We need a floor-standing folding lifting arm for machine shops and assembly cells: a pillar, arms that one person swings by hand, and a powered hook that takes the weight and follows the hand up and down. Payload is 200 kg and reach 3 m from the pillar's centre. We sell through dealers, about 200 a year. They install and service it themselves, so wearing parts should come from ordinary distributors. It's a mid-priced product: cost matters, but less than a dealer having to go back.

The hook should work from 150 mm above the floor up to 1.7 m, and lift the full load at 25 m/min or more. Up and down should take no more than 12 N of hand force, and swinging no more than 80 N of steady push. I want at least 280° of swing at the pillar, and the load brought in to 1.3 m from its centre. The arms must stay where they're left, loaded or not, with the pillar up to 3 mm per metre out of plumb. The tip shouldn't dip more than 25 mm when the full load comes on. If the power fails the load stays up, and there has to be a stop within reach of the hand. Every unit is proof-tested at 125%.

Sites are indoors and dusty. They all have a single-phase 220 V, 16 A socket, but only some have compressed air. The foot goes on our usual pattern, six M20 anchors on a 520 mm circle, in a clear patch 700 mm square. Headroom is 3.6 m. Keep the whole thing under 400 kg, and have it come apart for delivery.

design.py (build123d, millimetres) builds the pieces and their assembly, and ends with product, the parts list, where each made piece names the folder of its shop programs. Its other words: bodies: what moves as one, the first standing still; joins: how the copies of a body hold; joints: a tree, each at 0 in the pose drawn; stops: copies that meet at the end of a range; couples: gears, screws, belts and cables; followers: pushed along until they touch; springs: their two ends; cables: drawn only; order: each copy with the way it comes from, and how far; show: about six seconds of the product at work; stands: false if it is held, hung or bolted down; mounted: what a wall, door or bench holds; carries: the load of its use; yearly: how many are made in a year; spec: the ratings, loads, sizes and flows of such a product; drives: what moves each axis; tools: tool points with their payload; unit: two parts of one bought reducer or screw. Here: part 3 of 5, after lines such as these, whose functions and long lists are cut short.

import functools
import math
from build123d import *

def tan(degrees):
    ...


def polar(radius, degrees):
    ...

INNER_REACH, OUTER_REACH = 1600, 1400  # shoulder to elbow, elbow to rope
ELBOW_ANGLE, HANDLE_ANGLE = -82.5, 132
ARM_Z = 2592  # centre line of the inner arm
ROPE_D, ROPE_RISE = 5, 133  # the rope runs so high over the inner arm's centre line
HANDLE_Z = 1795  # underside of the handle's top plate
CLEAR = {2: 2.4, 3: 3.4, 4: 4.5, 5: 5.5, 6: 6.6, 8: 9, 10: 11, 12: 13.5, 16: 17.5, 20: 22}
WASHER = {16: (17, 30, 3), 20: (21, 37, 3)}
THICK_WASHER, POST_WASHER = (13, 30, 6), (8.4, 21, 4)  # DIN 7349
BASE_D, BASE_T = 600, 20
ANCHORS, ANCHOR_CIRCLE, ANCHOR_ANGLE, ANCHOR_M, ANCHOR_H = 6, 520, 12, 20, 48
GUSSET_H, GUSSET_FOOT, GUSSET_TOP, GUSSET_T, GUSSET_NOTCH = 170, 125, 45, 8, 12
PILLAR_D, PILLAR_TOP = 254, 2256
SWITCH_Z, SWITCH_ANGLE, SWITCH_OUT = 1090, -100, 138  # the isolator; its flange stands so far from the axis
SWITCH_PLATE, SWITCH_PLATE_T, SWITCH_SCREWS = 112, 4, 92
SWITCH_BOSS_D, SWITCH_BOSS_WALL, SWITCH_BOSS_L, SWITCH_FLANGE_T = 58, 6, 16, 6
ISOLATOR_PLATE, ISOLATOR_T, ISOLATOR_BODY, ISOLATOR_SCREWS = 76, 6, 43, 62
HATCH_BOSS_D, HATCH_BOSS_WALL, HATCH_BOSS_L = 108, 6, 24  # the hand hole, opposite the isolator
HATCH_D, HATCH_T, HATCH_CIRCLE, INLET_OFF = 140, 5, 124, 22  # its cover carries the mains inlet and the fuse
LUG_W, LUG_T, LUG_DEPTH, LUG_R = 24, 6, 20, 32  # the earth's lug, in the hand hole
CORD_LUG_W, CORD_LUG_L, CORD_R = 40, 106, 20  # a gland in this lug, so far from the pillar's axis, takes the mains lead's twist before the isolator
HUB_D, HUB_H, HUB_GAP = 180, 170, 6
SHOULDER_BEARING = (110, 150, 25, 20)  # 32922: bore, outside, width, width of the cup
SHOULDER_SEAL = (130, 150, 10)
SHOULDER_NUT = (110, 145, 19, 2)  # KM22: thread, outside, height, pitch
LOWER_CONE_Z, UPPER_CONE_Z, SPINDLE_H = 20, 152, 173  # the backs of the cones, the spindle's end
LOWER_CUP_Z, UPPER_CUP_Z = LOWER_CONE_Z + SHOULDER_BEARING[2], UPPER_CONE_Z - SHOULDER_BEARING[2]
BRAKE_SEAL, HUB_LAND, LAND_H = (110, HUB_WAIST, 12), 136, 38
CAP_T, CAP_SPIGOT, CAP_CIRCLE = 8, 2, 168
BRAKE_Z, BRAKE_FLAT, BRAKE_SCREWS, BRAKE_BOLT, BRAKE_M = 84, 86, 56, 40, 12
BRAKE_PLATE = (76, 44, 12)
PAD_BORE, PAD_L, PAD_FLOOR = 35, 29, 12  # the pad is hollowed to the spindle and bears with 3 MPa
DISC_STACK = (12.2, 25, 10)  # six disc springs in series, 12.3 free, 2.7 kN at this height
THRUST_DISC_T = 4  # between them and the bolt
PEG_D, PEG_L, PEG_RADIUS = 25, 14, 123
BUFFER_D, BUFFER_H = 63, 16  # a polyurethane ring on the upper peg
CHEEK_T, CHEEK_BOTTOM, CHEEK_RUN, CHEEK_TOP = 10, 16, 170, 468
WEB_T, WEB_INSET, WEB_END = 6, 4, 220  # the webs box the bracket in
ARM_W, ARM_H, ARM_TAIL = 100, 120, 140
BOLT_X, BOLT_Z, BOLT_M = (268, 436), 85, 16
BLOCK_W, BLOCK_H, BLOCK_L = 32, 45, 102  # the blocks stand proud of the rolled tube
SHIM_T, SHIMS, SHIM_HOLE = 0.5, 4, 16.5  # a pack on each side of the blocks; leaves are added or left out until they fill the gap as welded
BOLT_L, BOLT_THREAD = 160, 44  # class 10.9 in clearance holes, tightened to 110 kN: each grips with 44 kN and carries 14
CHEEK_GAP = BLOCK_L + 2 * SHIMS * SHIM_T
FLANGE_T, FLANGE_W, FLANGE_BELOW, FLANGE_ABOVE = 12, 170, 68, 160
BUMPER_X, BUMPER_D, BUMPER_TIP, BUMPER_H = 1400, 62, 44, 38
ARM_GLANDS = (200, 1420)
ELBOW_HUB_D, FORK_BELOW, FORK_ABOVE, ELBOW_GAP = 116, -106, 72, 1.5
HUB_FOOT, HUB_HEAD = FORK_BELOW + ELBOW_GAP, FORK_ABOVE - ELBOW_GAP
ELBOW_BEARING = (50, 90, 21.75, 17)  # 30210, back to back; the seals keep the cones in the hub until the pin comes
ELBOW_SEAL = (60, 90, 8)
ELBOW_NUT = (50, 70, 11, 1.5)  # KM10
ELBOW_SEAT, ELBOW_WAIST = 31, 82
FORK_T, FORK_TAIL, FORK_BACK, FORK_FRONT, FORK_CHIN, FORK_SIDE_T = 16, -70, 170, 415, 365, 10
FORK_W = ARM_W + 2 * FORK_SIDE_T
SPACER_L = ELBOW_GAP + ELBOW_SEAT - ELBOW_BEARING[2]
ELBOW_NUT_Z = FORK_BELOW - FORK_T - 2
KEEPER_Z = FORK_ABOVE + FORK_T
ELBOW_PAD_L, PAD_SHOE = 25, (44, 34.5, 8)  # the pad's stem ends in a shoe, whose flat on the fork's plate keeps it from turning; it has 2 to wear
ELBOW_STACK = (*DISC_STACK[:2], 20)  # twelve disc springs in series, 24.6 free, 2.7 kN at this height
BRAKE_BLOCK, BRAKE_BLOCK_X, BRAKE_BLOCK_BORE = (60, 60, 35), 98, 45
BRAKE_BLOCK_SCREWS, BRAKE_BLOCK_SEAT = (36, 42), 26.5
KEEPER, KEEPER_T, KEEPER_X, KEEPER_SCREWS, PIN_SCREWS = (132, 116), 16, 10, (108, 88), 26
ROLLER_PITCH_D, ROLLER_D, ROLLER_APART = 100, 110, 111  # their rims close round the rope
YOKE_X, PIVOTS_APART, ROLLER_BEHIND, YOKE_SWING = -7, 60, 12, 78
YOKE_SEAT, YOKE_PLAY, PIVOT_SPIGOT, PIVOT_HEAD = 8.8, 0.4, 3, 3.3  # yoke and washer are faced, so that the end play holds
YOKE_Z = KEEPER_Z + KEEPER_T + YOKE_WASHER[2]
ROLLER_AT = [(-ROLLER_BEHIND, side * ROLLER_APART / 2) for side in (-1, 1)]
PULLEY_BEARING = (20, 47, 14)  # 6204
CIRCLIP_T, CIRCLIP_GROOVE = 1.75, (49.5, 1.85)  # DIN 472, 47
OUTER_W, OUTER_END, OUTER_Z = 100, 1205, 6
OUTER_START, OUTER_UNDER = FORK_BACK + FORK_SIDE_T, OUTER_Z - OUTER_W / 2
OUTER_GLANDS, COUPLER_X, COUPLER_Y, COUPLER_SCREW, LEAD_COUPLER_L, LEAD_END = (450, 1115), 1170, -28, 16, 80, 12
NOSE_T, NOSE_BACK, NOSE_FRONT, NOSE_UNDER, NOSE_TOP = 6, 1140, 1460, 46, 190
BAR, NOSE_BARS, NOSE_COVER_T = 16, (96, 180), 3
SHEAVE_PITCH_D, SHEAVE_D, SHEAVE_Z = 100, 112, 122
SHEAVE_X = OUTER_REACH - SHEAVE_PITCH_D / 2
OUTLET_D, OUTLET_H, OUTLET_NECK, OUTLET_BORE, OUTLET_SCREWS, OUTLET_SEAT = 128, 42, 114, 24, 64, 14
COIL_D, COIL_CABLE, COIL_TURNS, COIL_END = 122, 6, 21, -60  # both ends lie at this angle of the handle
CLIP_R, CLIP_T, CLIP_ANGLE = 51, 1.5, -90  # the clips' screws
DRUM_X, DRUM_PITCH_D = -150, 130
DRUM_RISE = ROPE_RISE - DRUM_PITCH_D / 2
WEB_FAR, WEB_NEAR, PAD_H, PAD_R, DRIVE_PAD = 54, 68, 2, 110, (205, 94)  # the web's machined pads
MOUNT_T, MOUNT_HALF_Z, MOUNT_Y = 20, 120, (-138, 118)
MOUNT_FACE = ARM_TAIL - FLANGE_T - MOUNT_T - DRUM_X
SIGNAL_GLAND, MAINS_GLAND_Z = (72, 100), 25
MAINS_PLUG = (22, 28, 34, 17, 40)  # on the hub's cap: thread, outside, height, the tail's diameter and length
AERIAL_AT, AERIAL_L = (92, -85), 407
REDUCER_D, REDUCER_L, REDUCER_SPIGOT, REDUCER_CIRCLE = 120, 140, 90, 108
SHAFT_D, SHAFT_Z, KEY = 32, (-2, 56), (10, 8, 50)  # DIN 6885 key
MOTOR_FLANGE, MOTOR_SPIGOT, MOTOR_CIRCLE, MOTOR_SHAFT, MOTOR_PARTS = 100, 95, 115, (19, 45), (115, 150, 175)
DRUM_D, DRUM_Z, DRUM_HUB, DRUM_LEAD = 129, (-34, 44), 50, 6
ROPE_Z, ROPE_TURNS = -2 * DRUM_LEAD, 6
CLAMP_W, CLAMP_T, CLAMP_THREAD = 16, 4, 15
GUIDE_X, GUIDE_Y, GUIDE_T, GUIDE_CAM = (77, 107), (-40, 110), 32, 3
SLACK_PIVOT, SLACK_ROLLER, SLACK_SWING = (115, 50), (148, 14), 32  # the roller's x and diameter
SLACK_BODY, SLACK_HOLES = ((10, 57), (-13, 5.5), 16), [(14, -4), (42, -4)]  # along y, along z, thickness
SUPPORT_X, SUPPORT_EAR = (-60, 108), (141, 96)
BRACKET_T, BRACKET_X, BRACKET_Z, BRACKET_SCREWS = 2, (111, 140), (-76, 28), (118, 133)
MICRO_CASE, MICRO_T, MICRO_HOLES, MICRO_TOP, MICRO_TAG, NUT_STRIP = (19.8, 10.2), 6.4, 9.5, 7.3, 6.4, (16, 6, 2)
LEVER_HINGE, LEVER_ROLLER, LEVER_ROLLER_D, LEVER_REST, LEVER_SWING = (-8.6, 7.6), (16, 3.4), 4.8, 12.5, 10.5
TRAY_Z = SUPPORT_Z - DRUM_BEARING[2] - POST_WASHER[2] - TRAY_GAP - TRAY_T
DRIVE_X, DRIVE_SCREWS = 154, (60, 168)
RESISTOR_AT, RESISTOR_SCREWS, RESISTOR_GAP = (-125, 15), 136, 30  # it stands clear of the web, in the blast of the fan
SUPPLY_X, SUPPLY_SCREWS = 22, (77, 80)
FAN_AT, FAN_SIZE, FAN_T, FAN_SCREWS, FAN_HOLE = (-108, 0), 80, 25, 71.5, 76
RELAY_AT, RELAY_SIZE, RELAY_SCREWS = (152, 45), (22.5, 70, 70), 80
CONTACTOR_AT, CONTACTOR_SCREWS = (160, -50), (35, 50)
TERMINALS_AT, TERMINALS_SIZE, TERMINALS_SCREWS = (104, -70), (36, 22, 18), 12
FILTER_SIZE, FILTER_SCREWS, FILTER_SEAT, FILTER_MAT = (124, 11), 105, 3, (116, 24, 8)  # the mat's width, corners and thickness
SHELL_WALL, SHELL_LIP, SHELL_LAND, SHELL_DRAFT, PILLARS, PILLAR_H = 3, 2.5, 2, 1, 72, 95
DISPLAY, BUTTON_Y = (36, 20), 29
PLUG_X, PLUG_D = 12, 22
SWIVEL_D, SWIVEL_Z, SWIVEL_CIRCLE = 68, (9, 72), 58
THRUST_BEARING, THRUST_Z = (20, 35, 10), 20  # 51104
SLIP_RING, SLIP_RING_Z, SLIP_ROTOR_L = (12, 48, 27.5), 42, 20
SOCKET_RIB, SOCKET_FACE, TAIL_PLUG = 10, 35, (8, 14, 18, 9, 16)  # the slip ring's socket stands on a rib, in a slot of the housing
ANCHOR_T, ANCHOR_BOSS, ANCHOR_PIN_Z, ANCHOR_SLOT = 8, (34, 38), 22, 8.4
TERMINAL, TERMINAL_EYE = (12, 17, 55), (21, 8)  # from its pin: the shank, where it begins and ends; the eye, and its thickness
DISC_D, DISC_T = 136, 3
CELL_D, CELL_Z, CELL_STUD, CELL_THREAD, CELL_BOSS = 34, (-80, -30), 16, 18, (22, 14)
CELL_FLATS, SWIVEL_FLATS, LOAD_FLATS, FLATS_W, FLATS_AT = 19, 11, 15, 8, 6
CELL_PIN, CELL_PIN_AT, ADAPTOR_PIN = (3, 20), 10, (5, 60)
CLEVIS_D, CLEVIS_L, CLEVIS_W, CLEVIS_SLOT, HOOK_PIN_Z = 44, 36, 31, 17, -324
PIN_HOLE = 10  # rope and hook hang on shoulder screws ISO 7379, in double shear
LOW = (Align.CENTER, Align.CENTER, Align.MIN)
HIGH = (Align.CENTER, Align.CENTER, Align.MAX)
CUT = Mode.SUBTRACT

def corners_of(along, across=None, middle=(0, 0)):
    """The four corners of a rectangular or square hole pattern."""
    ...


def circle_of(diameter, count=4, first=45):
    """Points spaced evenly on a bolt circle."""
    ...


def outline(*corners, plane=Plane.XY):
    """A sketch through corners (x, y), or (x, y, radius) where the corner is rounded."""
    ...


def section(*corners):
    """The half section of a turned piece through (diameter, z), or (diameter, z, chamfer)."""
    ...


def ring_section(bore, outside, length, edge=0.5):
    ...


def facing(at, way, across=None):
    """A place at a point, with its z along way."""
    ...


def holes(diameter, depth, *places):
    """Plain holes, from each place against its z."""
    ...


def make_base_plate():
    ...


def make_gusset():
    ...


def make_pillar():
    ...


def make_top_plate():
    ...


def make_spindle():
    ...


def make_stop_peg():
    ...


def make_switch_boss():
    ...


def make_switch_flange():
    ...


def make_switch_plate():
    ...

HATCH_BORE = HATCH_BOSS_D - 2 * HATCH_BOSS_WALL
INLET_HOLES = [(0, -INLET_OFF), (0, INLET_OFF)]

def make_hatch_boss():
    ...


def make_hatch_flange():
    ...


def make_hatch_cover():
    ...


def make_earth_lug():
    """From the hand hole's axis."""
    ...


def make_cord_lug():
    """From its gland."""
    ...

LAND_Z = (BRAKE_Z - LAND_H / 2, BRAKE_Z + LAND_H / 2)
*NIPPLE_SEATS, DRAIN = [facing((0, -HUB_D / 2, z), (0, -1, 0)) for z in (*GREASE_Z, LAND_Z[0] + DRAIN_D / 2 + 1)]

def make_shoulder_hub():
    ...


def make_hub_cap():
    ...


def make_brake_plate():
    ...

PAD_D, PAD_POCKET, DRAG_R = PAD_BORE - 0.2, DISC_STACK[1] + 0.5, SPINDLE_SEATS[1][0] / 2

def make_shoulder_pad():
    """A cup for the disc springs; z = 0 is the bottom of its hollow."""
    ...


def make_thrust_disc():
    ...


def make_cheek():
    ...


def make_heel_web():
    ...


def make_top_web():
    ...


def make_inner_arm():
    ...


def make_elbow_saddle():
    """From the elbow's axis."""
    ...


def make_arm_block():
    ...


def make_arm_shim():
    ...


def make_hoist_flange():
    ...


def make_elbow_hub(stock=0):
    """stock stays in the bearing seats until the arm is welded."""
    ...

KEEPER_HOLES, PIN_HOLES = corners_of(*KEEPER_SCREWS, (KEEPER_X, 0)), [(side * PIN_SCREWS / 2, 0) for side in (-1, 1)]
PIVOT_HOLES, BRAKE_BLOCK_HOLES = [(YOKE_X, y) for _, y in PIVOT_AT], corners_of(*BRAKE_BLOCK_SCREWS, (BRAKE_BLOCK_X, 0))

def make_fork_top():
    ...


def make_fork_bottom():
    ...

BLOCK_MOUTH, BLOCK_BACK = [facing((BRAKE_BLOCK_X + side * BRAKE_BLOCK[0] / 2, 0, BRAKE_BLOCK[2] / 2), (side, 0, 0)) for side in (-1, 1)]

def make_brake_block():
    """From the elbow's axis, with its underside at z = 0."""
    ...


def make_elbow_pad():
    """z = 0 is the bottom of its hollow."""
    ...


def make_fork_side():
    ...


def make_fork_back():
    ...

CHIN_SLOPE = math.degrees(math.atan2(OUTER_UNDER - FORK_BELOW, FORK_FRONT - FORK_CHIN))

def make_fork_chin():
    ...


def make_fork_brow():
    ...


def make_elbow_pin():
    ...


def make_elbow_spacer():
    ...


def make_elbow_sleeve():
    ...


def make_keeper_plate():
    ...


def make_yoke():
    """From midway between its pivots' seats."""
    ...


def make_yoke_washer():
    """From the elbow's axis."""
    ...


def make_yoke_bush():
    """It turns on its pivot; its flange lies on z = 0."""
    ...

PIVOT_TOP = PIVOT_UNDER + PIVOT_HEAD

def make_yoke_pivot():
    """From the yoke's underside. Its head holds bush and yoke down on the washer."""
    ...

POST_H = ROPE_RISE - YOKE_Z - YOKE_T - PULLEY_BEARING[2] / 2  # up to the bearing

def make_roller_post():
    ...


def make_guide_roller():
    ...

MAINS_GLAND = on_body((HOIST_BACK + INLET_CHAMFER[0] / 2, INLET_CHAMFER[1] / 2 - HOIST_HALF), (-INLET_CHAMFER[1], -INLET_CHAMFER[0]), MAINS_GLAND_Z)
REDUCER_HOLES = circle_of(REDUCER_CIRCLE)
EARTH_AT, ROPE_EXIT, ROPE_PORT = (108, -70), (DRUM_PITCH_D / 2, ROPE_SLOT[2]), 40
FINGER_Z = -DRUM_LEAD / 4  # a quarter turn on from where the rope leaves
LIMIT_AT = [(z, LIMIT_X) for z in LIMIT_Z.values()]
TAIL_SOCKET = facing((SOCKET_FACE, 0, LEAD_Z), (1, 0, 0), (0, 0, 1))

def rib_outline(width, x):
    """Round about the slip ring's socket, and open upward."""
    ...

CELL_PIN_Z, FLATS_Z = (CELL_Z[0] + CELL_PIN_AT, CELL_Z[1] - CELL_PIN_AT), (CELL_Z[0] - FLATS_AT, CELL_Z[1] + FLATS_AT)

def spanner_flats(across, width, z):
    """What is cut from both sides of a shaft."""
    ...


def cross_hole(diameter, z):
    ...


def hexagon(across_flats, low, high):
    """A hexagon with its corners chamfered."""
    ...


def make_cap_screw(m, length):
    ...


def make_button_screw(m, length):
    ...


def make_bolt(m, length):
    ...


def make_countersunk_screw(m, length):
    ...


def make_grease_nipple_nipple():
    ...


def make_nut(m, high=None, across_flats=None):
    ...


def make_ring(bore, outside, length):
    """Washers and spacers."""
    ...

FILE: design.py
def make_slew_buffer():
    with BuildPart() as buffer:  # the chamfer clears the peg's weld
        revolve(section((PEG_D - 0.5, 0, 0.5), (BUFFER_D, 0, 1), (BUFFER_D, BUFFER_H, 1), (PEG_D - 0.5, BUFFER_H, 6)), Axis.Z)
    return buffer.part


@functools.cache
def make_pin(d, length):
    with BuildPart() as pin:
        revolve(section((0, 0), (d, 0, 0.1 * d), (d, length, 0.1 * d), (0, length)), Axis.Z)
    return pin.part


def make_spring_pin(d, length):
    with BuildPart() as pin:  # ISO 8752, about its middle
        revolve(section((0.6 * d, -length / 2), (d, -length / 2, 0.1 * d), (d, length / 2, 0.1 * d), (0.6 * d, length / 2)), Axis.Z)
        Box(d, 0.12 * d, length, align=(Align.MIN, Align.CENTER, Align.CENTER), mode=CUT)
    return pin.part


def make_anchor_stud():
    with BuildPart() as stud:
        revolve(section((0, 0), (ANCHOR_M, 0), (ANCHOR_M, ANCHOR_H, 2), (0, ANCHOR_H)), Axis.Z)
    return stud.part


def make_standoff(m, across_flats, length, stud=0, thread=None):
    with BuildPart() as standoff:
        with BuildSketch():
            RegularPolygon(across_flats / 2, 6, major_radius=False)
        extrude(amount=length)
        add(holes(m, thread or min(3 * m, length - 1), (0, 0, length)), mode=CUT)
        if stud:
            Cylinder(m / 2, stud, align=HIGH)
        else:
            add(holes(m, 3 * m, (0, 0, 3 * m)), mode=CUT)
    return standoff.part


def races(bearing):
    """Diameters of the cup's raceway at its back and at its front."""
    bore, outside, _, cup = bearing
    back = outside - 0.42 * (outside - bore)
    return back, back + 2 * cup * tan(15)


def make_cup(bearing):
    """The outer ring of a taper roller bearing; its back lies on z = 0."""
    _, outside, _, cup = bearing
    back, front = races(bearing)
    with BuildPart() as ring:
        revolve(section((back, 0), (outside, 0, 1), (outside, cup), (front, cup)), Axis.Z)
    return ring.part


def make_cone(bearing):
    """Its inner ring with the rollers; its back lies at the bearing's width."""
    bore, outside, width, cup = bearing
    (back, front), rib = races(bearing), bore + 0.5 * (outside - bore)
    with BuildPart() as ring:
        revolve(section((bore, 0), (bore + 8, 0), (bore + 8, 1), (back - 0.06 + 2 * tan(15), 1), (front - 0.06, cup), (rib, cup + 2), (rib, width), (bore, width, 1.5)), Axis.Z)
    return ring.part


def make_lip_seal(bore, outside, width):
    with BuildPart() as seal:  # its air side lies on z = 0
        revolve(section((bore + 3, 0), (outside, 0, 0.5), (outside, width), (outside - 4, width), (outside - 4, 2), (bore + 6, 2), (bore + 6, width - 1), (bore + 2, width - 1), (bore, width - 3), (bore + 3, 2)), Axis.Z)
    return seal.part


def make_locknut(thread, outside, height, _pitch):
    with BuildPart() as nut:
        revolve(section((thread, 0), (outside, 0, 1), (outside, height, 0.3 * height), (thread, height)), Axis.Z)
        with PolarLocations(outside / 2, 4):
            Box(6, 8, 2 * height, mode=CUT)
    return nut.part


def make_inner_ring(bore, outside, width):
    return make_ring(bore, bore + 8.6, width)


def make_outer_ring(bore, outside, width):
    with BuildPart() as ring:  # in one with the balls and seals
        revolve(section((bore + 8.7, 0.5), (outside - 8, 0.5), (outside - 8, 0), (outside, 0, 0.3), (outside, width, 0.3), (outside - 8, width), (outside - 8, width - 0.5), (bore + 8.7, width - 0.5)), Axis.Z)
    return ring.part


def make_disc_stack(bore, outside, high):
    with BuildPart() as stack:
        revolve(ring_section(bore, outside, high, 0.2), Axis.Z)
    return stack.part


def make_circlip():
    with BuildPart() as clip:
        with BuildSketch():
            Circle(CIRCLIP_GROOVE[0] / 2)
            with Locations((0.8, 0)):
                Circle(CIRCLIP_GROOVE[0] / 2 - 3.6, mode=CUT)
            Rectangle(30, 10, align=(Align.MIN, Align.CENTER), mode=CUT)
        extrude(amount=CIRCLIP_T)
    return clip.part


def make_thrust_seat():
    bore, outside, high = THRUST_BEARING
    with BuildPart() as washer:  # the housing washer, in one with the balls and their cage
        revolve(section((bore + 1, 0), (outside, 0), (outside, 3), (outside - 3, 3), (outside - 3, high - 3), (bore + 3, high - 3), (bore + 3, 3), (bore + 1, 3)), Axis.Z)
    return washer.part


@functools.cache
def make_gland(m, cable):
    across = m + 3
    with BuildPart() as gland:
        revolve(outline((0, -8), (m / 2, -8), (m / 2, 0), (across / 2 - 1, 0), (across / 2 - 1, 25, 4), (0, 25), plane=Plane.XZ), Axis.Z)
        add([hexagon(across, 0, 3.5), hexagon(across, 7, 19)])
        Hole(cable / 2 + 0.2)
    return gland.part


def make_mains_inlet():
    with BuildPart() as inlet:
        revolve(section((0, -22), (16, -22), (16, -10), (20, -10), (20, 0), (24, 0), (24, 20, 1), (18, 20), (18, 6), (0, 6)), Axis.Z)
        add(hexagon(27, 0, 5))
        with Locations(*[(x, y, 6) for x, y in circle_of(9, 3, 90)]):
            Cylinder(1.2, 10, align=LOW)
    return inlet.part


def make_mains_socket():
    with BuildPart() as socket:  # with a cord grip below
        revolve(section((0, -36), (16, -36, 2), (16, -12), (20, -12), (20, 0), (22, 0), (22, 16, 1), (0, 16)), Axis.Z)
        add(hexagon(27, 0, 4))
    return socket.part


def make_angled_plug(thread, outside, high, tail_d, tail):
    """Its coupling nut stands on z = 0, and its tail points along x."""
    with BuildPart() as plug:
        revolve(section((thread, 0), (outside, 0, 0.5), (outside, 0.4 * high, 0.5), (outside - 3, 0.4 * high), (outside - 3, high, 0.1 * outside), (0, high), (0, 0.3 * high), (thread, 0.3 * high)), Axis.Z)
        with Locations(facing((0, 0, 0.7 * high), (1, 0, 0))):
            Cylinder(tail_d / 2, tail, align=LOW)
    return plug.part


def make_lead_coupler():
    with BuildPart() as coupler:  # an M12 plug and socket, screwed together, each moulded on the end of its lead
        end = LEAD_COUPLER_L / 2
        revolve(section((0, -LEAD_END), (6, -LEAD_END), (6, -end), (10, -end), (15, -28), (15, -8), (18, -8, 1), (18, 8, 1), (15, 8), (15, 28), (10, end), (6, end), (6, LEAD_END), (0, LEAD_END)), Axis.Z)
    return coupler.part


def make_fuse_holder():
    with BuildPart() as holder:
        revolve(section((0, -50), (16, -50), (16, -10), (20, -10), (20, 0), (24, 0), (24, 6), (19, 6), (19, 16, 1.5), (0, 16)), Axis.Z)
        add(hexagon(27, 0, 5))
    return holder.part


def make_isolator():
    with BuildPart() as switch:
        with BuildSketch():
            RectangleRounded(ISOLATOR_PLATE, ISOLATOR_PLATE, 4)
            with Locations(*corners_of(ISOLATOR_SCREWS)):
                Circle(CLEAR[4] / 2, mode=CUT)
        extrude(amount=ISOLATOR_T)
        Cylinder(ISOLATOR_BODY / 2, 60, align=HIGH)
        add(holes(8, 30, (0, 0, ISOLATOR_T)), mode=CUT)
    return switch.part


def make_isolator_knob():
    with BuildPart() as knob:
        revolve(section((0, -24), (7.9, -24), (7.9, ISOLATOR_T), (66, ISOLATOR_T), (66, ISOLATOR_T + 10, 2), (0, ISOLATOR_T + 10)), Axis.Z)
        with BuildSketch(Plane.XY.offset(ISOLATOR_T + 10)):
            SlotOverall(60, 14, rotation=90)
        extrude(amount=16, taper=5)
    return knob.part


def make_bumper():
    with BuildPart() as bumper:
        revolve(outline((0, -12), (5, -12), (5, 0), (BUMPER_D / 2, 0), (BUMPER_D / 2, 12, 10), (BUMPER_TIP / 2, BUMPER_H, 8), (0, BUMPER_H), plane=Plane.XZ), Axis.Z)
    return bumper.part


def make_coupler():
    """An M12 plug and socket in their clip, under the outer arm."""
    with BuildPart() as coupler:
        with BuildSketch():
            with Locations((0, -8)):
                RectangleRounded(16, 30, 2)
            with Locations((0, -COUPLER_SCREW)):
                Circle(CLEAR[5] / 2, mode=CUT)
        extrude(amount=2)
        with Locations(Location((0, 0, 10), (0, 90, 0))):
            Cylinder(9, 22)
            Cylinder(7, 60)
    return coupler.part


COIL_TOP = ARM_Z + NOSE_UNDER - OUTLET_H - HANDLE_Z
DISC_TOP = SWIVEL_Z[1] + ANCHOR_T + DISC_T


def make_coiled_cable():
    """It hangs open at the top and closes up toward the handle, under its own weight."""
    rise, steps, flat, points = COIL_TOP - DISC_TOP - COIL_CABLE, 12 * COIL_TURNS, 3, []
    for k in range(steps + 1):
        share = min(max((k - flat) / (steps - 2 * flat), 0), 1)  # a quarter turn lies flat under each clip
        points.append((*polar(COIL_D / 2, COIL_END - 30 * k), COIL_CABLE / 2 + rise * (0.6 * share + 0.4 * share ** 2.7)))
    with BuildPart() as coil:
        with BuildLine():
            path = Spline(*points)
        with BuildSketch(Plane(path @ 0, z_dir=path % 0)):
            Circle(COIL_CABLE / 2)
        sweep(path=path, is_frenet=True)
    return coil.part


def make_coil_clip():
    """A one-hole saddle clip; its screw stands at the origin."""
    near, far = (COIL_D - COIL_CABLE) / 2 - CLIP_R - 0.4, (COIL_D + COIL_CABLE) / 2 - CLIP_R + 0.2
    with BuildPart() as clip:
        extrude(outline((-4, 0), (near, 0), (near, COIL_CABLE, 2), (far, COIL_CABLE, 2), (far, 0), (far + CLIP_T, 0), (far + CLIP_T, COIL_CABLE + CLIP_T, 3.5), (near - CLIP_T, COIL_CABLE + CLIP_T, 3.5),
                        (near - CLIP_T, CLIP_T), (-4, CLIP_T), plane=Plane.XZ), 4, both=True)
        Hole(CLEAR[3] / 2)
    return clip.part

def make_ring_terminal():
    with BuildPart() as terminal:
        with BuildSketch():
            Circle(5)
            Rectangle(10, 4, align=(Align.MAX, Align.CENTER))
            Circle(5.3 / 2, mode=CUT)
        extrude(amount=1)
        with Locations(Location((-12, 0, 2.2), (0, 90, 0))):
            Cylinder(2.2, 9)
    return terminal.part


# ================================================================ bought units of the hoist
MOTOR_Z = WEB_NEAR + REDUCER_L
MOTOR_HOLES = circle_of(MOTOR_CIRCLE)
KEY_Z = SHAFT_Z[0] + 3
CLAMP_SCREW = facing((15, 4, MOTOR_Z - 28), (0, 1, 0))


def make_reducer_housing():
    with BuildPart() as housing:
        revolve(section((0, WEB_NEAR - 6), (REDUCER_SPIGOT - 0.03, WEB_NEAR - 6, 1), (REDUCER_SPIGOT - 0.03, WEB_NEAR), (REDUCER_D, WEB_NEAR, 1), (REDUCER_D, MOTOR_Z - 38, 3), (90, MOTOR_Z - 38), (90, MOTOR_Z), (0, MOTOR_Z)), Axis.Z)
        with BuildSketch(Plane.XY.offset(MOTOR_Z)):
            RectangleRounded(MOTOR_FLANGE + 4, MOTOR_FLANGE + 4, 8)
        extrude(amount=-20)
        revolve(section((0, WEB_NEAR - 6), (45.2, WEB_NEAR - 6), (45.2, WEB_NEAR + 30), (96, WEB_NEAR + 30), (96, MOTOR_Z - 48), (44, MOTOR_Z - 48), (44, MOTOR_Z - 4), (MOTOR_SPIGOT, MOTOR_Z - 4), (MOTOR_SPIGOT, MOTOR_Z), (0, MOTOR_Z)), Axis.Z, mode=CUT)
        add(holes(8, 18, *[(x, y, WEB_NEAR + 18) for x, y in REDUCER_HOLES], *[(x, y, MOTOR_Z) for x, y in MOTOR_HOLES]), mode=CUT)
        add(holes(10, 50, CLAMP_SCREW * Pos(0, 0, 50)), mode=CUT)  # the key's way to the clamp screw
    return housing.part


def make_reducer_output():
    with BuildPart() as shaft:  # with the planet carriers
        revolve(section((0, SHAFT_Z[0]), (SHAFT_D - 0.01, SHAFT_Z[0], 1), (SHAFT_D - 0.01, SHAFT_Z[1]), (45, SHAFT_Z[1]), (45, WEB_NEAR + 30.2), (95, WEB_NEAR + 30.2), (95, MOTOR_Z - 48.2), (14.4, MOTOR_Z - 48.2), (14.4, MOTOR_Z - 72), (0, MOTOR_Z - 72)), Axis.Z)
        add(holes(12, 28, (0, 0, SHAFT_Z[0] + 28)), mode=CUT)
        add(make_key(), mode=CUT)
    return shaft.part


def make_key():
    with BuildPart() as key:
        with BuildSketch(Plane.YZ.offset(SHAFT_D / 2 - 5)):
            with Locations((0, KEY_Z + KEY[2] / 2)):
                SlotOverall(KEY[2], KEY[0], rotation=90)
        extrude(amount=KEY[1])
    return key.part


def make_rope_clamp():
    """From the rope's centre line; its heel stands two grooves on."""
    heel, top = 2 * DRUM_LEAD, ROPE_D / 2 + CLAMP_T
    with BuildPart() as clamp:
        with BuildSketch(Plane.XZ):
            add(outline((-3.5, 0.5), (heel - 2.2, 0.5), (heel - 2.2, -ROPE_D / 2, 2.1), (heel + 2.2, -ROPE_D / 2, 2.1), (heel + 2.2, top, 1), (-3.5, top, 1)))
            Circle(ROPE_D / 2, mode=CUT)
        extrude(amount=CLAMP_W / 2, both=True)
        with Locations((DRUM_LEAD, 0)):
            Hole(CLEAR[6] / 2)
    return clamp.part


def make_reducer_input():
    shaft, long = MOTOR_SHAFT
    with BuildPart() as hub:  # the sun gear, with the hub that clamps the motor's shaft
        revolve(section((0, MOTOR_Z - 71), (14, MOTOR_Z - 71), (14, MOTOR_Z - 47.8), (43.8, MOTOR_Z - 47.8), (43.8, MOTOR_Z - 12), (shaft, MOTOR_Z - 12, 0.5), (shaft, MOTOR_Z - long - 0.5), (0, MOTOR_Z - long - 0.5)), Axis.Z)
        with Locations((0, 0, MOTOR_Z - long)):
            Box(30, 1.5, long, align=(Align.MIN, Align.CENTER, Align.MIN), mode=CUT)
        add([holes(9.5, 20, CLAMP_SCREW * Pos(0, 0, 20)), holes(CLEAR[5], 4, CLAMP_SCREW), holes(5, 22, CLAMP_SCREW)], mode=CUT)
    return hub.part


def motor_section(z):
    with BuildSketch(Plane.XY.offset(z)) as sketch:
        Rectangle(MOTOR_FLANGE, MOTOR_FLANGE)
        chamfer(sketch.vertices(), 29)
    return sketch.sketch


def make_motor_stator():
    with BuildPart() as motor:
        with BuildSketch():
            RectangleRounded(MOTOR_FLANGE, MOTOR_FLANGE, 8)
            with Locations(*MOTOR_HOLES):
                Circle(CLEAR[8] / 2, mode=CUT)
        extrude(amount=10)
        extrude(motor_section(0), MOTOR_PARTS[0])
        Cylinder(MOTOR_SPIGOT / 2 - 0.02, 3, align=HIGH)
        with Locations(facing((0, MOTOR_FLANGE / 2, MOTOR_PARTS[0] - 25), (0, 1, 0))):
            Cylinder(14, 24, align=LOW)  # the socket for power and brake
        revolve(section((0, -3), (20.1, -3), (20.1, 18), (52, 18), (52, MOTOR_PARTS[0]), (0, MOTOR_PARTS[0])), Axis.Z, mode=CUT)
    return motor.part


def make_motor_rotor():
    (shaft, long), (stator, brake, _) = MOTOR_SHAFT, MOTOR_PARTS
    with BuildPart() as rotor:
        revolve(section((0, -long), (shaft, -long, 1), (shaft, -3), (20, -3), (20, 18.2), (51, 18.2), (51, stator - 0.2), (15, stator - 0.2), (15, brake + 10), (0, brake + 10)), Axis.Z)
    return rotor.part


def make_motor_brake():
    with BuildPart() as brake:
        extrude(motor_section(MOTOR_PARTS[0]), MOTOR_PARTS[1] - MOTOR_PARTS[0])
        add(holes(15.1, MOTOR_PARTS[1], (0, 0, MOTOR_PARTS[1])), mode=CUT)
    return brake.part


def make_motor_encoder():
    _, low, high = MOTOR_PARTS
    with BuildPart() as encoder:
        revolve(section((16, low), (84, low), (84, high, 4), (0, high), (0, low + 11), (16, low + 11)), Axis.Z)
        with Locations(facing((0, 38, (low + high) / 2), (0, 1, 0))):
            Cylinder(9, 20, align=LOW)
    return encoder.part


DRIVE_SIZE = (85, 152, 170)


def make_servo_drive():
    wide, long, deep = DRIVE_SIZE
    with BuildPart() as drive:
        with BuildSketch():
            RectangleRounded(wide, DRIVE_SCREWS[1] + 12, 3)
            with Locations(*corners_of(*DRIVE_SCREWS)):
                Circle(CLEAR[5] / 2, mode=CUT)
        extrude(amount=4)
        Box(wide, long, deep, align=LOW)
        with Locations((wide / 2, 0, 62)):  # its heat sink
            with Locations(*[(0, 0, z) for z in range(-48, 49, 12)]):
                Box(40, long, 7, mode=CUT)
        with Locations((-24, 0, deep)):  # terminals for mains, motor and resistor
            Box(16, 120, 12, align=LOW)
        with Locations((16, -35, deep), (16, 30, deep)):  # plugs for the encoder and the control lines
            Box(14, 42, 12, align=LOW)
    return drive.part


def make_resistor():
    with BuildPart() as resistor:
        with BuildSketch():
            Rectangle(40, RESISTOR_SCREWS + 14)
            with GridLocations(0, RESISTOR_SCREWS, 1, 2):
                Circle(CLEAR[5] / 2, mode=CUT)
        extrude(amount=2)
        Box(40, RESISTOR_SCREWS - 16, 24, align=LOW)
        with Locations(*[(x, 0, 24) for x in (-12, -4, 4, 12)]):
            Box(3, RESISTOR_SCREWS, 8, mode=CUT)
    return resistor.part


def make_power_supply():
    with BuildPart() as supply:
        Box(97, 129, 1.5, align=LOW)
        with Locations((0, -8.5)):
            Box(97, 112, 30, align=LOW)
            with Locations((0, 0, 30)):
                with GridLocations(12, 0, 7, 1):
                    Box(4, 90, 2, mode=CUT)
        with Locations((0, 55)):
            Box(68, 15, 18, align=LOW)  # terminals
        add(holes(3, 4, *[(x, y, 4) for x, y in corners_of(*SUPPLY_SCREWS)]), mode=CUT)
    return supply.part


def make_contactor():
    with BuildPart() as contactor:
        with BuildSketch():
            RectangleRounded(45, 58, 2)
            with Locations(*corners_of(*CONTACTOR_SCREWS)):
                Circle(CLEAR[4] / 2, mode=CUT)
        extrude(amount=5)
        Box(45, 41, 42, align=LOW)
        Box(45, 20, 57, align=LOW)
    return contactor.part


def make_safety_relay():
    with BuildPart() as relay:
        with BuildSketch():
            RectangleRounded(RELAY_SIZE[0], RELAY_SCREWS + 10, 2)
            with GridLocations(0, RELAY_SCREWS, 1, 2):
                Circle(CLEAR[4] / 2, mode=CUT)
        extrude(amount=5)
        Box(*RELAY_SIZE, align=LOW)
    return relay.part


def make_terminal_block():
    with BuildPart() as block:
        Box(*TERMINALS_SIZE, align=LOW)
        with Locations(*[(side * TERMINALS_SCREWS / 2, 0, TERMINALS_SIZE[2]) for side in (-1, 1)]):
            CounterBoreHole(CLEAR[3] / 2, 3, TERMINALS_SIZE[2] - 5)
    return block.part


def make_fan_frame():
    with BuildPart() as frame:
        with BuildSketch():
            RectangleRounded(FAN_SIZE, FAN_SIZE, 4)
            Circle(FAN_SIZE / 2 - 1.5, mode=CUT)
            with Locations(*corners_of(FAN_SCREWS)):
                Circle(CLEAR[4] / 2, mode=CUT)
        extrude(amount=FAN_T)
        with BuildSketch():
            Circle(17)
            with PolarLocations(0, 2, angular_range=180):
                Rectangle(FAN_SIZE - 1, 3)
        extrude(amount=2.5)
    return frame.part


def make_fan_rotor():
    with BuildPart() as rotor:
        with Locations((0, 0, 2.5)):
            Cylinder(17, FAN_T - 3.5, align=LOW)
        with Locations(*[Rot(0, 0, k * 360 / 7) * Location((25.5, 0, 14), (40, 0, 0)) for k in range(7)]):
            Box(22, 22, 1)
    return rotor.part


def mat_outline(inset=0):
    wide, corner, _ = FILTER_MAT
    with BuildSketch() as sketch:
        Rectangle(wide - 2 * inset, wide - 2 * inset)
        chamfer(sketch.vertices(), corner)
    return sketch.sketch


def make_filter_guard():
    """In one with its front; the mat lies in its hollow, on the cover."""
    (wide, high), deep = FILTER_SIZE, FILTER_MAT[2]
    with BuildPart() as guard:
        with BuildSketch():
            RectangleRounded(wide, wide, 6)
        extrude(amount=high)
        extrude(mat_outline(), deep, mode=CUT)
        with Locations((0, 0, deep)):
            with GridLocations(0, 12, 1, 8):
                Box(90, 7, high, align=LOW, mode=CUT)
        with Locations(*[(x, y, high) for x, y in corners_of(FILTER_SCREWS)]):
            CounterBoreHole(CLEAR[4] / 2, 9 / 2, high - FILTER_SEAT)
    return guard.part


def make_filter_mat():
    with BuildPart() as mat:
        extrude(mat_outline(0.3), FILTER_MAT[2])
    return mat.part


PLUNGER_X, LEVER_W = -2.5, 3.6


def make_microswitch():
    """Subminiature, with its lever toward +y; it lies on z = 0, its holes on the x axis."""
    with BuildPart() as switch:
        with BuildSketch():
            with Locations((0, MICRO_TOP)):
                Rectangle(*MICRO_CASE, align=(Align.CENTER, Align.MAX))
            with GridLocations(MICRO_HOLES, 0, 2, 1):
                Circle(CLEAR[2] / 2, mode=CUT)
        extrude(amount=MICRO_T)
        with Locations((PLUNGER_X, MICRO_TOP, MICRO_T / 2)):
            Box(2.9, 5.6, 2.1, mode=CUT)  # the plunger's guide
        with Locations((*LEVER_HINGE, MICRO_T / 2)):
            Cylinder(0.65, LEVER_W + 0.2, mode=CUT)
        with Locations(*[(x, MICRO_TOP - MICRO_CASE[1] - MICRO_TAG / 2, MICRO_T / 2) for x in (-8, 0, 8)]):
            Box(0.5, MICRO_TAG, 3.2)
    return switch.part


def make_switch_lever():
    (reach, rise), foot = LEVER_ROLLER, MICRO_TOP - 1
    with BuildPart() as lever:  # in one with its roller and the plunger
        with Locations(Location((*LEVER_HINGE, MICRO_T / 2), (0, 0, LEVER_REST))):
            Cylinder(0.6, LEVER_W)
            Box(reach, 0.3, LEVER_W, align=(Align.MIN, Align.CENTER, Align.CENTER))
            with Locations((reach, rise / 2)):
                Box(2, rise + 0.3, LEVER_W)
            with Locations(LEVER_ROLLER):
                Cylinder(LEVER_ROLLER_D / 2, LEVER_W - 0.6)
        with Locations(facing((PLUNGER_X, foot, MICRO_T / 2), (0, 1, 0))):
            Cylinder(1, LEVER_HINGE[1] + (PLUNGER_X - LEVER_HINGE[0]) * tan(LEVER_REST) - 0.1 - foot, align=LOW)
    return lever.part


def make_slack_switch():
    """In the rope guide's coordinates."""
    (low, high), (far, near), thick = SLACK_BODY
    with BuildPart() as switch:
        with Locations((GUIDE_X[1], low, far)):
            Box(thick, high - low, near - far, align=Align.MIN)
        add([holes(6.1, 14, (*SLACK_PIVOT, near)), holes(CLEAR[3], thick, *[facing((GUIDE_X[1] + thick, y, z), (1, 0, 0)) for y, z in SLACK_HOLES])], mode=CUT)
    return switch.part


def make_slack_lever():
    """A spring in the switch lifts it against the rope with 3 N, which even the empty handle overcomes."""
    (x, d), near = SLACK_ROLLER, SLACK_BODY[1][1]
    roller = (x, (DRUM_PITCH_D - ROPE_D - d) / 2)
    with BuildPart() as lever:  # in one with its roller
        with BuildSketch(Plane.XY.offset(near + 0.1)):
            SlotCenterPoint((Vector(SLACK_PIVOT) + Vector(roller)) / 2, roller, 8)
        extrude(amount=2.5)
        add([holes(6, 14, (*SLACK_PIVOT, near + 0.1)), holes(d, 2 * near, (*roller, near + 0.1))])
    return lever.part


def make_aerial():
    with BuildPart() as aerial:
        revolve(outline((0, -14), (8, -14), (8, 0), (11, 0), (11, 28), (8, 32), (7, AERIAL_L, 5), (0, AERIAL_L), plane=Plane.XZ), Axis.Z)
    return aerial.part


# ================================================================ bought units of the handle
def make_rope_terminal():
    """From its pin."""
    (d, neck, end), (eye, thick) = TERMINAL, TERMINAL_EYE
    with BuildPart() as terminal:
        revolve(section((0, neck), (d, neck, 1), (d, end, 2), (ROPE_D + 0.2, end), (ROPE_D + 0.2, neck + 5), (0, neck + 5)), Axis.Z)
        extrude(outline((-eye / 2, -eye / 2, 6), (eye / 2, -eye / 2, 6), (eye / 2, 6, 8), (d / 2 - 2, neck + 2), (2 - d / 2, neck + 2), (-eye / 2, 6, 8), plane=Plane.YZ), thick / 2, both=True)
        add(holes(PIN_HOLE + 0.1, thick, facing((thick / 2, 0, 0), (1, 0, 0))), mode=CUT)
    return terminal.part


def make_slip_ring_stator():
    _, outside, high = SLIP_RING
    with BuildPart() as stator:
        extrude(rib_outline(SOCKET_RIB, outside / 2 - 2), SOCKET_FACE - outside / 2 + 2)
        split(bisect_by=Plane.XY.offset(SLIP_RING_Z + high), keep=Keep.BOTTOM)
        revolve(section((24.1, SLIP_RING_Z), (outside, SLIP_RING_Z, 0.5), (outside, SLIP_RING_Z + high), (24.1, SLIP_RING_Z + high)), Axis.Z)
        with Locations(TAIL_SOCKET):
            Cylinder(TAIL_PLUG[0] / 2, 0.3 * TAIL_PLUG[2], align=LOW)
    return stator.part


def make_grommet(hole, bore, length):
    with BuildPart() as grommet:
        revolve(section((bore, -length), (hole + 0.08, -length, 0.3), (hole + 0.08, 0), (hole + 2, 0), (hole + 2, 1, 0.4), (bore, 1)), Axis.Z)
    return grommet.part


def make_load_cell():
    (low, high), (boss, long) = CELL_Z, CELL_BOSS
    with BuildPart() as cell:
        revolve(section((12, low), (boss, low), (boss, low + long), (CELL_D, low + long, 1), (CELL_D, high - long, 1), (boss, high - long), (boss, high), (12, high), (12, high - CELL_THREAD), (0, high - CELL_THREAD),
                        (0, low + CELL_THREAD), (12, low + CELL_THREAD)), Axis.Z)
        add([spanner_flats(CELL_FLATS, 2 * long, z) for z in CELL_Z], mode=CUT)
        add([cross_hole(CELL_PIN[0], z) for z in CELL_PIN_Z], mode=CUT)
    return cell.part


def make_stop_button():
    with BuildPart() as button:
        revolve(section((0, -34), (15, -34), (15, -12), (16, -12), (16, 0), (20, 0), (20, 5), (8.2, 5), (8.2, -8), (0, -8)), Axis.Z)
    return button.part


def make_stop_head():
    with BuildPart() as head:
        revolve(outline((0, -5), (4, -5), (4, 8), (12, 8), (15, 11), (15, 18, 4), (0, 19), plane=Plane.XZ), Axis.Z)
    return head.part


def make_push_button():
    with BuildPart() as button:
        revolve(section((0, -20), (10, -20), (10, -14), (12, -14), (12, 0), (15, 0), (15, 1.5, 0.5), (10, 1.5), (10, 2.5, 0.5), (0, 2.5)), Axis.Z)
    return button.part


def make_display():
    with BuildPart() as display:
        Box(*DISPLAY, 12, align=HIGH)
        with BuildSketch():
            RectangleRounded(DISPLAY[0] + 5, DISPLAY[1] + 6, 2)
        extrude(amount=1.5)
    return display.part


def make_side_plug():
    with BuildPart() as plug:
        revolve(section((PLUG_D - 2, -7), (PLUG_D - 1, -7), (PLUG_D + 0.8, -SHELL_WALL - 0.2), (PLUG_D - 0.1, -SHELL_WALL - 0.2), (PLUG_D - 0.1, 0), (28, 0), (28, 2, 1.2), (0, 2), (0, 0), (PLUG_D - 2, 0)), Axis.Z)
    return plug.part


HOOK_EYE = (12, 28, 15)  # bore, outside, thickness
HOOK_SPINE = [(0, -10, 7, 6.5), (-7, -24, 8.5, 7), (-20, -43, 10, 7.5), (-28, -62, 11.5, 8), (-22, -82, 12, 8), (-2, -91, 11.5, 8), (19, -84, 9.5, 7), (28, -67, 7, 5.5), (31, -50, 3.5, 3.5)]  # x, y, half depth, half thickness


def make_hook():
    with BuildLine():
        spine = Spline(*[row[:2] for row in HOOK_SPINE])
    with BuildPart() as hook:
        for x, y, deep, thick in HOOK_SPINE:
            with BuildSketch(Plane((x, y, 0), x_dir=(0, 0, 1), z_dir=spine.tangent_at((x, y, 0)))):
                Ellipse(thick, deep)
        loft()
        Cylinder(HOOK_EYE[1] / 2, HOOK_EYE[2])
        Hole(HOOK_EYE[0] / 2)
    return hook.part


def make_hook_latch():
    with BuildPart() as latch:
        extrude(outline((-2, -24), (-1, -20), (6, -22), (29, -52), (27, -56), (22, -51)), 5, both=True)
        add(make_hook(), mode=CUT)
    return latch.part


# ================================================================ where the pieces stand
SIDE, ACROSS, FLIP = Rot(90, 0, 0), Location(Plane.YZ), Rot(180, 0, 0)  # a plate in the xz plane, in the yz plane, upside down
WORLD, TOP, ARM, ELBOW = Location(), Pos(0, 0, PILLAR_TOP), Pos(0, 0, ARM_Z), Pos(INNER_REACH, 0, ARM_Z)
OUTER = ELBOW * Rot(0, 0, ELBOW_ANGLE)
HOIST = ARM * Pos(DRUM_X, 0, DRUM_RISE) * SIDE
OUTLET = OUTER * Pos(OUTER_REACH, 0, NOSE_UNDER)
HANDLE = Location((OUTLET.position.X, OUTLET.position.Y, HANDLE_Z), (0, 0, HANDLE_ANGLE))
ANCHOR_PLACES = [Pos(x, y, 0) for x, y in circle_of(ANCHOR_CIRCLE, ANCHORS, ANCHOR_ANGLE)]
SWITCH = Rot(0, 0, SWITCH_ANGLE) * Pos(SWITCH_OUT, 0, SWITCH_Z) * ACROSS
PILLAR = Rot(0, 0, SWITCH_ANGLE)
HATCH = Rot(0, 0, SWITCH_ANGLE + 180) * Pos(SWITCH_OUT, 0, SWITCH_Z) * ACROSS
INLET, FUSE = [HATCH * Pos(x, y, HATCH_T) for x, y in INLET_HOLES]
EARTHS = [HOIST * Pos(*EARTH_AT, WEB_FAR) * FLIP * Rot(0, 0, -90), HATCH * Pos(LUG_R, 0, LUG_T - LUG_DEPTH) * Rot(0, 0, 90)]
CORD_LUG = Rot(0, 0, SWITCH_ANGLE + 180) * Pos(CORD_R, 0, SWITCH_Z + math.sqrt(HATCH_BORE ** 2 - CORD_LUG_W ** 2) / 2 - LUG_T)  # in the crown of the hand hole
CAP = TOP * Pos(0, 0, HUB_GAP + HUB_H)
CAP_PLUG = CAP * Pos(0, 0, CAP_T + 16 - 0.3 * MAINS_PLUG[2]) * Rot(0, 0, 145)
SHOULDER_HUB = TOP * Rot(0, 0, 180)
SHOULDER_FOOT = TOP * Pos(0, 0, HUB_GAP + SHOULDER_SEAL[2]) * FLIP  # this seal's lip points outward: spent grease leaves here, and not toward the brake
BRAKE = TOP * facing((-BRAKE_FLAT, 0, BRAKE_Z), (-1, 0, 0), (0, 0, 1))
PAD = BRAKE * Pos(0, 0, DRAG_R - BRAKE_FLAT)
SHOULDER_CUPS = [TOP * Pos(0, 0, LOWER_CUP_Z) * FLIP, TOP * Pos(0, 0, UPPER_CUP_Z)]
ELBOW_SEATS = [ELBOW * Pos(0, 0, HUB_FOOT + ELBOW_SEAT) * FLIP, ELBOW * Pos(0, 0, HUB_HEAD - ELBOW_SEAT)]
ELBOW_BRAKE = OUTER * Pos(0, 0, FORK_BELOW)
ELBOW_PAD = ELBOW_BRAKE * facing((ELBOW_HUB_D / 2, 0, BRAKE_BLOCK[2] / 2), (1, 0, 0), (0, 0, 1))
THRUST_DISCS = [PAD * Pos(0, 0, PAD_FLOOR + DISC_STACK[2]), ELBOW_PAD * Pos(0, 0, ELBOW_PAD_L + ELBOW_STACK[2])]
CLAMPS = [ARM * Pos(x, 0, z) * SIDE for z in (-BOLT_Z, BOLT_Z) for x in BOLT_X]
CHEEK_OUT = CHEEK_GAP / 2 + CHEEK_T
LEAD_DROP = [(180, -88, -20), (214, -72, -158)]  # the signal lead hangs between these, from the hoist to the arm
LEAD_COUPLER = ARM * facing((Vector(LEAD_DROP[0]) + Vector(LEAD_DROP[1])) / 2, Vector(LEAD_DROP[0]) - Vector(LEAD_DROP[1]))
KEEPER_TOP = OUTER * Pos(0, 0, KEEPER_Z + KEEPER_T)
YOKE_PIVOT = OUTER * Pos(*PIVOT_HOLES[1], YOKE_Z)
YOKE_LEAD = math.degrees(math.atan2(2 * ROLLER_BEHIND, PIVOTS_APART + ROLLER_APART))
YOKE_ANGLE = YOKE_LEAD - ELBOW_ANGLE / 2
YOKE_PLACE = YOKE_PIVOT * Rot(0, 0, YOKE_ANGLE) * Pos(0, -PIVOTS_APART / 2, 0)
ROLLERS = [YOKE_PLACE * Pos(x, y, ROPE_RISE - YOKE_Z) for x, y in ROLLER_AT]
SHEAVE = OUTER * Pos(SHEAVE_X, 0, SHEAVE_Z) * SIDE
HALF_BEARING, NOSE_OUT = PULLEY_BEARING[2] / 2, OUTER_W / 2 + NOSE_T
ARM_OUTLETS = [ARM * Pos(x, 0, -ARM_H / 2) * FLIP for x in ARM_GLANDS] + [OUTER * Pos(x, 0, OUTER_UNDER) * FLIP for x in OUTER_GLANDS]
COUPLER = OUTER * Pos(COUPLER_X, COUPLER_Y, OUTER_UNDER) * FLIP
MOUNT = HOIST * Pos(MOUNT_FACE, 0, 0) * ACROSS
MOTOR, FAN_PLACE = HOIST * Pos(0, 0, MOTOR_Z), HOIST * Pos(*FAN_AT, WEB_NEAR)
GUIDE = HOIST * Pos(0, 0, ROPE_Z)
FINGER = GUIDE * facing(((DRUM_PITCH_D - ROPE_D) / 2 + 0.2, 0, FINGER_Z), (1, 0, 0))
BRACKET = HOIST * facing((0, SUPPORT_EAR[1], 0), (0, 1, 0), (0, 0, 1))
LIMITS = [BRACKET * Pos(z, x, BRACKET_T) for z, x in LIMIT_AT]
MICROSWITCHES = [LIMITS[0] * Rot(0, 0, 180), LIMITS[1] * Pos(0, 0, MICRO_T) * FLIP]  # the levers trail as the guide runs out
RESISTOR_Z = WEB_FAR + PAD_H - RESISTOR_GAP
ANCHOR = HANDLE * Pos(0, 0, SWIVEL_Z[1])
ROPE_PIN = ANCHOR * Pos(0, 0, ANCHOR_PIN_Z)
HOOK = HANDLE * Pos(0, 0, HOOK_PIN_Z) * ACROSS
HANGING = HOOK * Pos(0, (PIN_HOLE - HOOK_EYE[0]) / 2, 0)  # its eye rests on the pin
CLIPS = [HANDLE * Rot(0, 0, CLIP_ANGLE) * Pos(CLIP_R, 0, DISC_TOP), OUTLET * Rot(0, 0, 180) * Pos(CLIP_R, 0, -OUTLET_H) * FLIP]


def on_web(points, z, down=False):
    """Places in the hoist at a height along the drum's axis, facing the motor or away from it."""
    return [HOIST * Pos(x, y, z) * (FLIP if down else WORLD) for x, y in points]


def on_tray(point, rise=0):
    return on_web([point], TRAY_Z - rise, down=True)[0]


def several(part, places):
    return [place * part for place in places]


if __name__ == "__main__":
    assembly = Compound(children=[
        Rot(0, 0, ANCHOR_ANGLE) * make_base_plate(),  # Base plate-1
        Location((0, 0, BASE_T), (0, 0, SWITCH_ANGLE)) * make_pillar(),  # Pillar-1
        *several(make_gusset(), [Rot(0, 0, ANCHOR_ANGLE + (k + 0.5) * 360 / ANCHORS) * Pos(PILLAR_D / 2, GUSSET_T / 2, BASE_T) * SIDE for k in range(ANCHORS)]),  # Gusset
        *several(make_anchor_stud(), ANCHOR_PLACES),  # Anchor stud
        *several(make_ring(*WASHER[ANCHOR_M]), [place * Pos(0, 0, BASE_T) for place in ANCHOR_PLACES]),  # Anchor washer
        *several(make_nut(ANCHOR_M), [place * Pos(0, 0, BASE_T + WASHER[ANCHOR_M][2]) for place in ANCHOR_PLACES]),  # Anchor nut
        TOP * make_top_plate(),  # Top plate-1
        TOP * make_spindle(),  # Spindle-1
        *several(make_stop_peg(), [TOP * Pos(-PEG_RADIUS, 0, 0), TOP * Pos(PEG_RADIUS, 0, CHEEK_BOTTOM + WEB_INSET - PEG_L)]),  # Stop peg
        TOP * Pos(PEG_RADIUS, 0, CHEEK_BOTTOM + WEB_INSET - BUFFER_H) * make_slew_buffer(),  # Slew buffer-1
        SWITCH * Pos(0, 0, -SWITCH_FLANGE_T - SWITCH_BOSS_L) * make_switch_boss(),  # Switch boss-1
        SWITCH * Pos(0, 0, -SWITCH_FLANGE_T) * make_switch_flange(),  # Switch flange-1
        SWITCH * make_switch_plate(),  # Switch plate-1
        *several(make_button_screw(5, 10), [SWITCH * Pos(x, y, SWITCH_PLATE_T) for x, y in corners_of(SWITCH_SCREWS)]),  # Switch plate screw
        SWITCH * Pos(0, 0, SWITCH_PLATE_T) * make_isolator(),  # Isolator-1
        SWITCH * Pos(0, 0, SWITCH_PLATE_T) * make_isolator_knob(),  # Isolator knob-1
        *several(make_button_screw(4, 10), [SWITCH * Pos(x, y, SWITCH_PLATE_T + ISOLATOR_T) for x, y in corners_of(ISOLATOR_SCREWS)]),  # Isolator screw
        HATCH * Pos(0, 0, -SWITCH_FLANGE_T - HATCH_BOSS_L) * make_hatch_boss(),  # Hatch boss-1
        HATCH * Pos(0, 0, -SWITCH_FLANGE_T) * make_hatch_flange(),  # Hatch flange-1
        HATCH * Pos(0, 0, -LUG_DEPTH) * make_earth_lug(),  # Earth lug-1
        CORD_LUG * make_cord_lug(),  # Cord lug-1
        HATCH * make_hatch_cover(),  # Hatch cover-1
        *several(make_button_screw(5, 10), [HATCH * Pos(x, y, HATCH_T) for x, y in circle_of(HATCH_CIRCLE)]),  # Hatch screw
        INLET * make_mains_inlet(),  # Mains inlet-1
        FUSE * make_fuse_holder(),  # Fuse holder-1

        SHOULDER_HUB * make_shoulder_hub(),  # Shoulder hub-1
        *several(make_grease_nipple_nipple(), [SHOULDER_HUB * seat for seat in NIPPLE_SEATS]),  # Grease nipple
        *several(make_cup(SHOULDER_BEARING), SHOULDER_CUPS),  # Shoulder bearing cup
        *several(make_cone(SHOULDER_BEARING), SHOULDER_CUPS),  # Shoulder bearing cone
        SHOULDER_FOOT * make_lip_seal(*SHOULDER_SEAL),  # Shoulder seal-1
        *several(make_lip_seal(*BRAKE_SEAL), [TOP * Pos(0, 0, LAND_Z[0]) * FLIP, TOP * Pos(0, 0, LAND_Z[1])]),  # Brake seal
        TOP * Pos(0, 0, UPPER_CONE_Z) * make_locknut(*SHOULDER_NUT),  # Shoulder locknut-1
        CAP * make_hub_cap(),  # Hub cap-1
        *several(make_button_screw(5, 16), [CAP * Pos(x, y, CAP_T) for x, y in circle_of(CAP_CIRCLE)]),  # Hub cap screw
        CAP * Pos(0, 0, CAP_T) * make_mains_socket(),  # Mains socket-1
        CAP_PLUG * make_angled_plug(*MAINS_PLUG),  # Mains plug-1
        *several(make_gland(20, 9), [HOIST * MAINS_GLAND, CORD_LUG * FLIP]),  # Mains gland
        PAD * make_shoulder_pad(),  # Shoulder pad-1
        PAD * Pos(0, 0, PAD_FLOOR) * make_disc_stack(*DISC_STACK),  # Disc spring stack-1
        *several(make_thrust_disc(), THRUST_DISCS),  # Thrust disc
        BRAKE * make_brake_plate(),  # Brake plate-1
        *several(make_cap_screw(6, 20), [BRAKE * Pos(side * BRAKE_SCREWS / 2, 0, BRAKE_PLATE[2]) for side in (-1, 1)]),  # Brake plate screw
        *several(make_bolt(BRAKE_M, BRAKE_BOLT), [disc * Pos(0, 0, THRUST_DISC_T + BRAKE_BOLT) for disc in THRUST_DISCS]),  # Brake bolt
        *several(make_nut(BRAKE_M, 6), [BRAKE * Pos(0, 0, BRAKE_PLATE[2]), ELBOW_BRAKE * BLOCK_BACK]),  # Brake nut
        *several(make_cheek(), [TOP * Pos(0, y, 0) * SIDE for y in (-CHEEK_GAP / 2, CHEEK_OUT)]),  # Cheek
        TOP * Pos(0, 0, CHEEK_BOTTOM + WEB_INSET) * make_heel_web(),  # Heel web-1
        TOP * Pos(0, 0, CHEEK_RUN - WEB_INSET - WEB_T) * make_top_web(),  # Top web-1

        ARM * make_inner_arm(),  # Inner arm-1
        *several(make_arm_block(), [ARM * Pos(x, 0, side * ARM_H / 2) * Rot(side * 90, 0, 0) for side in (-1, 1) for x in BOLT_X]),  # Arm block

        *several(make_arm_shim(), [ARM * Pos(x, y - k * SHIM_T, 0) * SIDE for k in range(SHIMS) for y in (-BLOCK_L / 2, CHEEK_GAP / 2) for x in BOLT_X]),  # Arm shim
        *several(make_bolt(BOLT_M, BOLT_L), [place * Pos(0, 0, -CHEEK_OUT - WASHER[BOLT_M][2]) * FLIP for place in CLAMPS]),  # Arm bolt
        *several(make_ring(*WASHER[BOLT_M]), [place * side * Pos(0, 0, CHEEK_OUT) for side in (FLIP, WORLD) for place in CLAMPS]),  # Arm washer
        *several(make_nut(BOLT_M), [place * Pos(0, 0, CHEEK_OUT + WASHER[BOLT_M][2]) for place in CLAMPS]),  # Arm nut
        ARM * Pos(ARM_TAIL - FLANGE_T, 0, 0) * ACROSS * make_hoist_flange(),  # Hoist flange-1
        *several(make_bumper(), [ARM * facing((BUMPER_X, side * ARM_W / 2, 0), (0, side, 0)) for side in (-1, 1)]),  # Bumper
        *several(make_gland(16, 6), [*ARM_OUTLETS, MOUNT * Pos(*SIGNAL_GLAND, MOUNT_T)]),  # Signal gland
        LEAD_COUPLER * make_lead_coupler(),  # Lead coupler-1

        ELBOW * make_elbow_saddle(),  # Elbow saddle-1
        ELBOW * make_elbow_hub(),  # Elbow hub-1
        ELBOW_PAD * make_elbow_pad(),  # Elbow pad-1
        ELBOW_PAD * Pos(0, 0, ELBOW_PAD_L) * make_disc_stack(*ELBOW_STACK),  # Elbow disc spring stack-1
        ELBOW_BRAKE * make_brake_block(),  # Brake block-1
        *several(make_cap_screw(6, 35), [ELBOW_BRAKE * Pos(x, y, BRAKE_BLOCK_SEAT) for x, y in BRAKE_BLOCK_HOLES]),  # Brake block screw
        *several(make_cup(ELBOW_BEARING), ELBOW_SEATS),  # Elbow bearing outer ring
        *several(make_cone(ELBOW_BEARING), ELBOW_SEATS),  # Elbow bearing inner ring
        *several(make_lip_seal(*ELBOW_SEAL), [ELBOW * Pos(0, 0, HUB_FOOT), ELBOW * Pos(0, 0, HUB_HEAD) * FLIP]),  # Elbow seal
        OUTER * Pos(0, 0, FORK_ABOVE - SPACER_L) * make_elbow_spacer(),  # Elbow spacer-1
        OUTER * Pos(0, 0, ELBOW_NUT_Z) * make_elbow_sleeve(),  # Elbow sleeve-1
        OUTER * Pos(0, 0, KEEPER_Z) * make_elbow_pin(),  # Elbow pin-1
        OUTER * Pos(0, 0, ELBOW_NUT_Z) * FLIP * make_locknut(*ELBOW_NUT),  # Elbow locknut-1
        OUTER * Pos(0, 0, FORK_ABOVE) * make_fork_top(),  # Fork top-1
        OUTER * Pos(0, 0, FORK_BELOW) * FLIP * make_fork_bottom(),  # Fork bottom-1
        *several(make_fork_side(), [OUTER * Pos(0, y, 0) * SIDE for y in (-OUTER_W / 2, FORK_W / 2)]),  # Fork side
        OUTER * Pos(FORK_BACK, 0, (FORK_BELOW + FORK_ABOVE) / 2) * ACROSS * make_fork_back(),  # Fork back-1
        OUTER * Pos(FORK_CHIN - 1, 0, FORK_BELOW) * Rot(0, -CHIN_SLOPE, 0) * make_fork_chin(),  # Fork chin-1
        OUTER * Pos(FORK_FRONT - BAR / 2, 0, FORK_ABOVE - BAR / 2) * make_fork_brow(),  # Fork brow-1
        OUTER * Pos(0, 0, KEEPER_Z) * make_keeper_plate(),  # Keeper plate-1
        *several(make_countersunk_screw(8, 30), [KEEPER_TOP * Pos(x, y, 0) for x, y in KEEPER_HOLES]),  # Keeper screw
        *several(make_countersunk_screw(10, 30), [KEEPER_TOP * Pos(x, y, 0) for x, y in PIN_HOLES]),  # Pin screw
        KEEPER_TOP * make_yoke_washer(),  # Yoke washer-1
        YOKE_PLACE * make_yoke(),  # Yoke-1
        *several(make_yoke_bush(), [OUTER * Pos(x, y, YOKE_Z + YOKE_SEAT) for x, y in PIVOT_HOLES]),  # Yoke bush
        *several(make_yoke_pivot(), [OUTER * Pos(x, y, YOKE_Z) for x, y in PIVOT_HOLES]),  # Yoke pivot
        *several(make_countersunk_screw(10, 30), [OUTER * Pos(x, y, YOKE_Z + PIVOT_TOP) for x, y in PIVOT_HOLES]),  # Pivot screw
        *several(make_roller_post(), [place * Pos(0, 0, -HALF_BEARING - POST_H) for place in ROLLERS]),  # Roller post
        *several(make_guide_roller(), ROLLERS),  # Guide roller
        *several(make_inner_ring(*PULLEY_BEARING), [place * Pos(0, 0, -HALF_BEARING) for place in (*ROLLERS, SHEAVE)]),  # Pulley bearing inner ring
        *several(make_outer_ring(*PULLEY_BEARING), [place * Pos(0, 0, -HALF_BEARING) for place in (*ROLLERS, SHEAVE)]),  # Pulley bearing outer ring
        *several(make_circlip(), [place * Pos(0, 0, HALF_BEARING) for place in (*ROLLERS, SHEAVE)]),  # Circlip
        *several(make_ring(*THICK_WASHER), [*[place * Pos(0, 0, HALF_BEARING) for place in ROLLERS], SHEAVE * FLIP * Pos(0, 0, NOSE_OUT)]),  # Pulley washer
        *several(make_cap_screw(12, 35), [place * Pos(0, 0, HALF_BEARING + THICK_WASHER[2]) for place in ROLLERS]),  # Roller screw
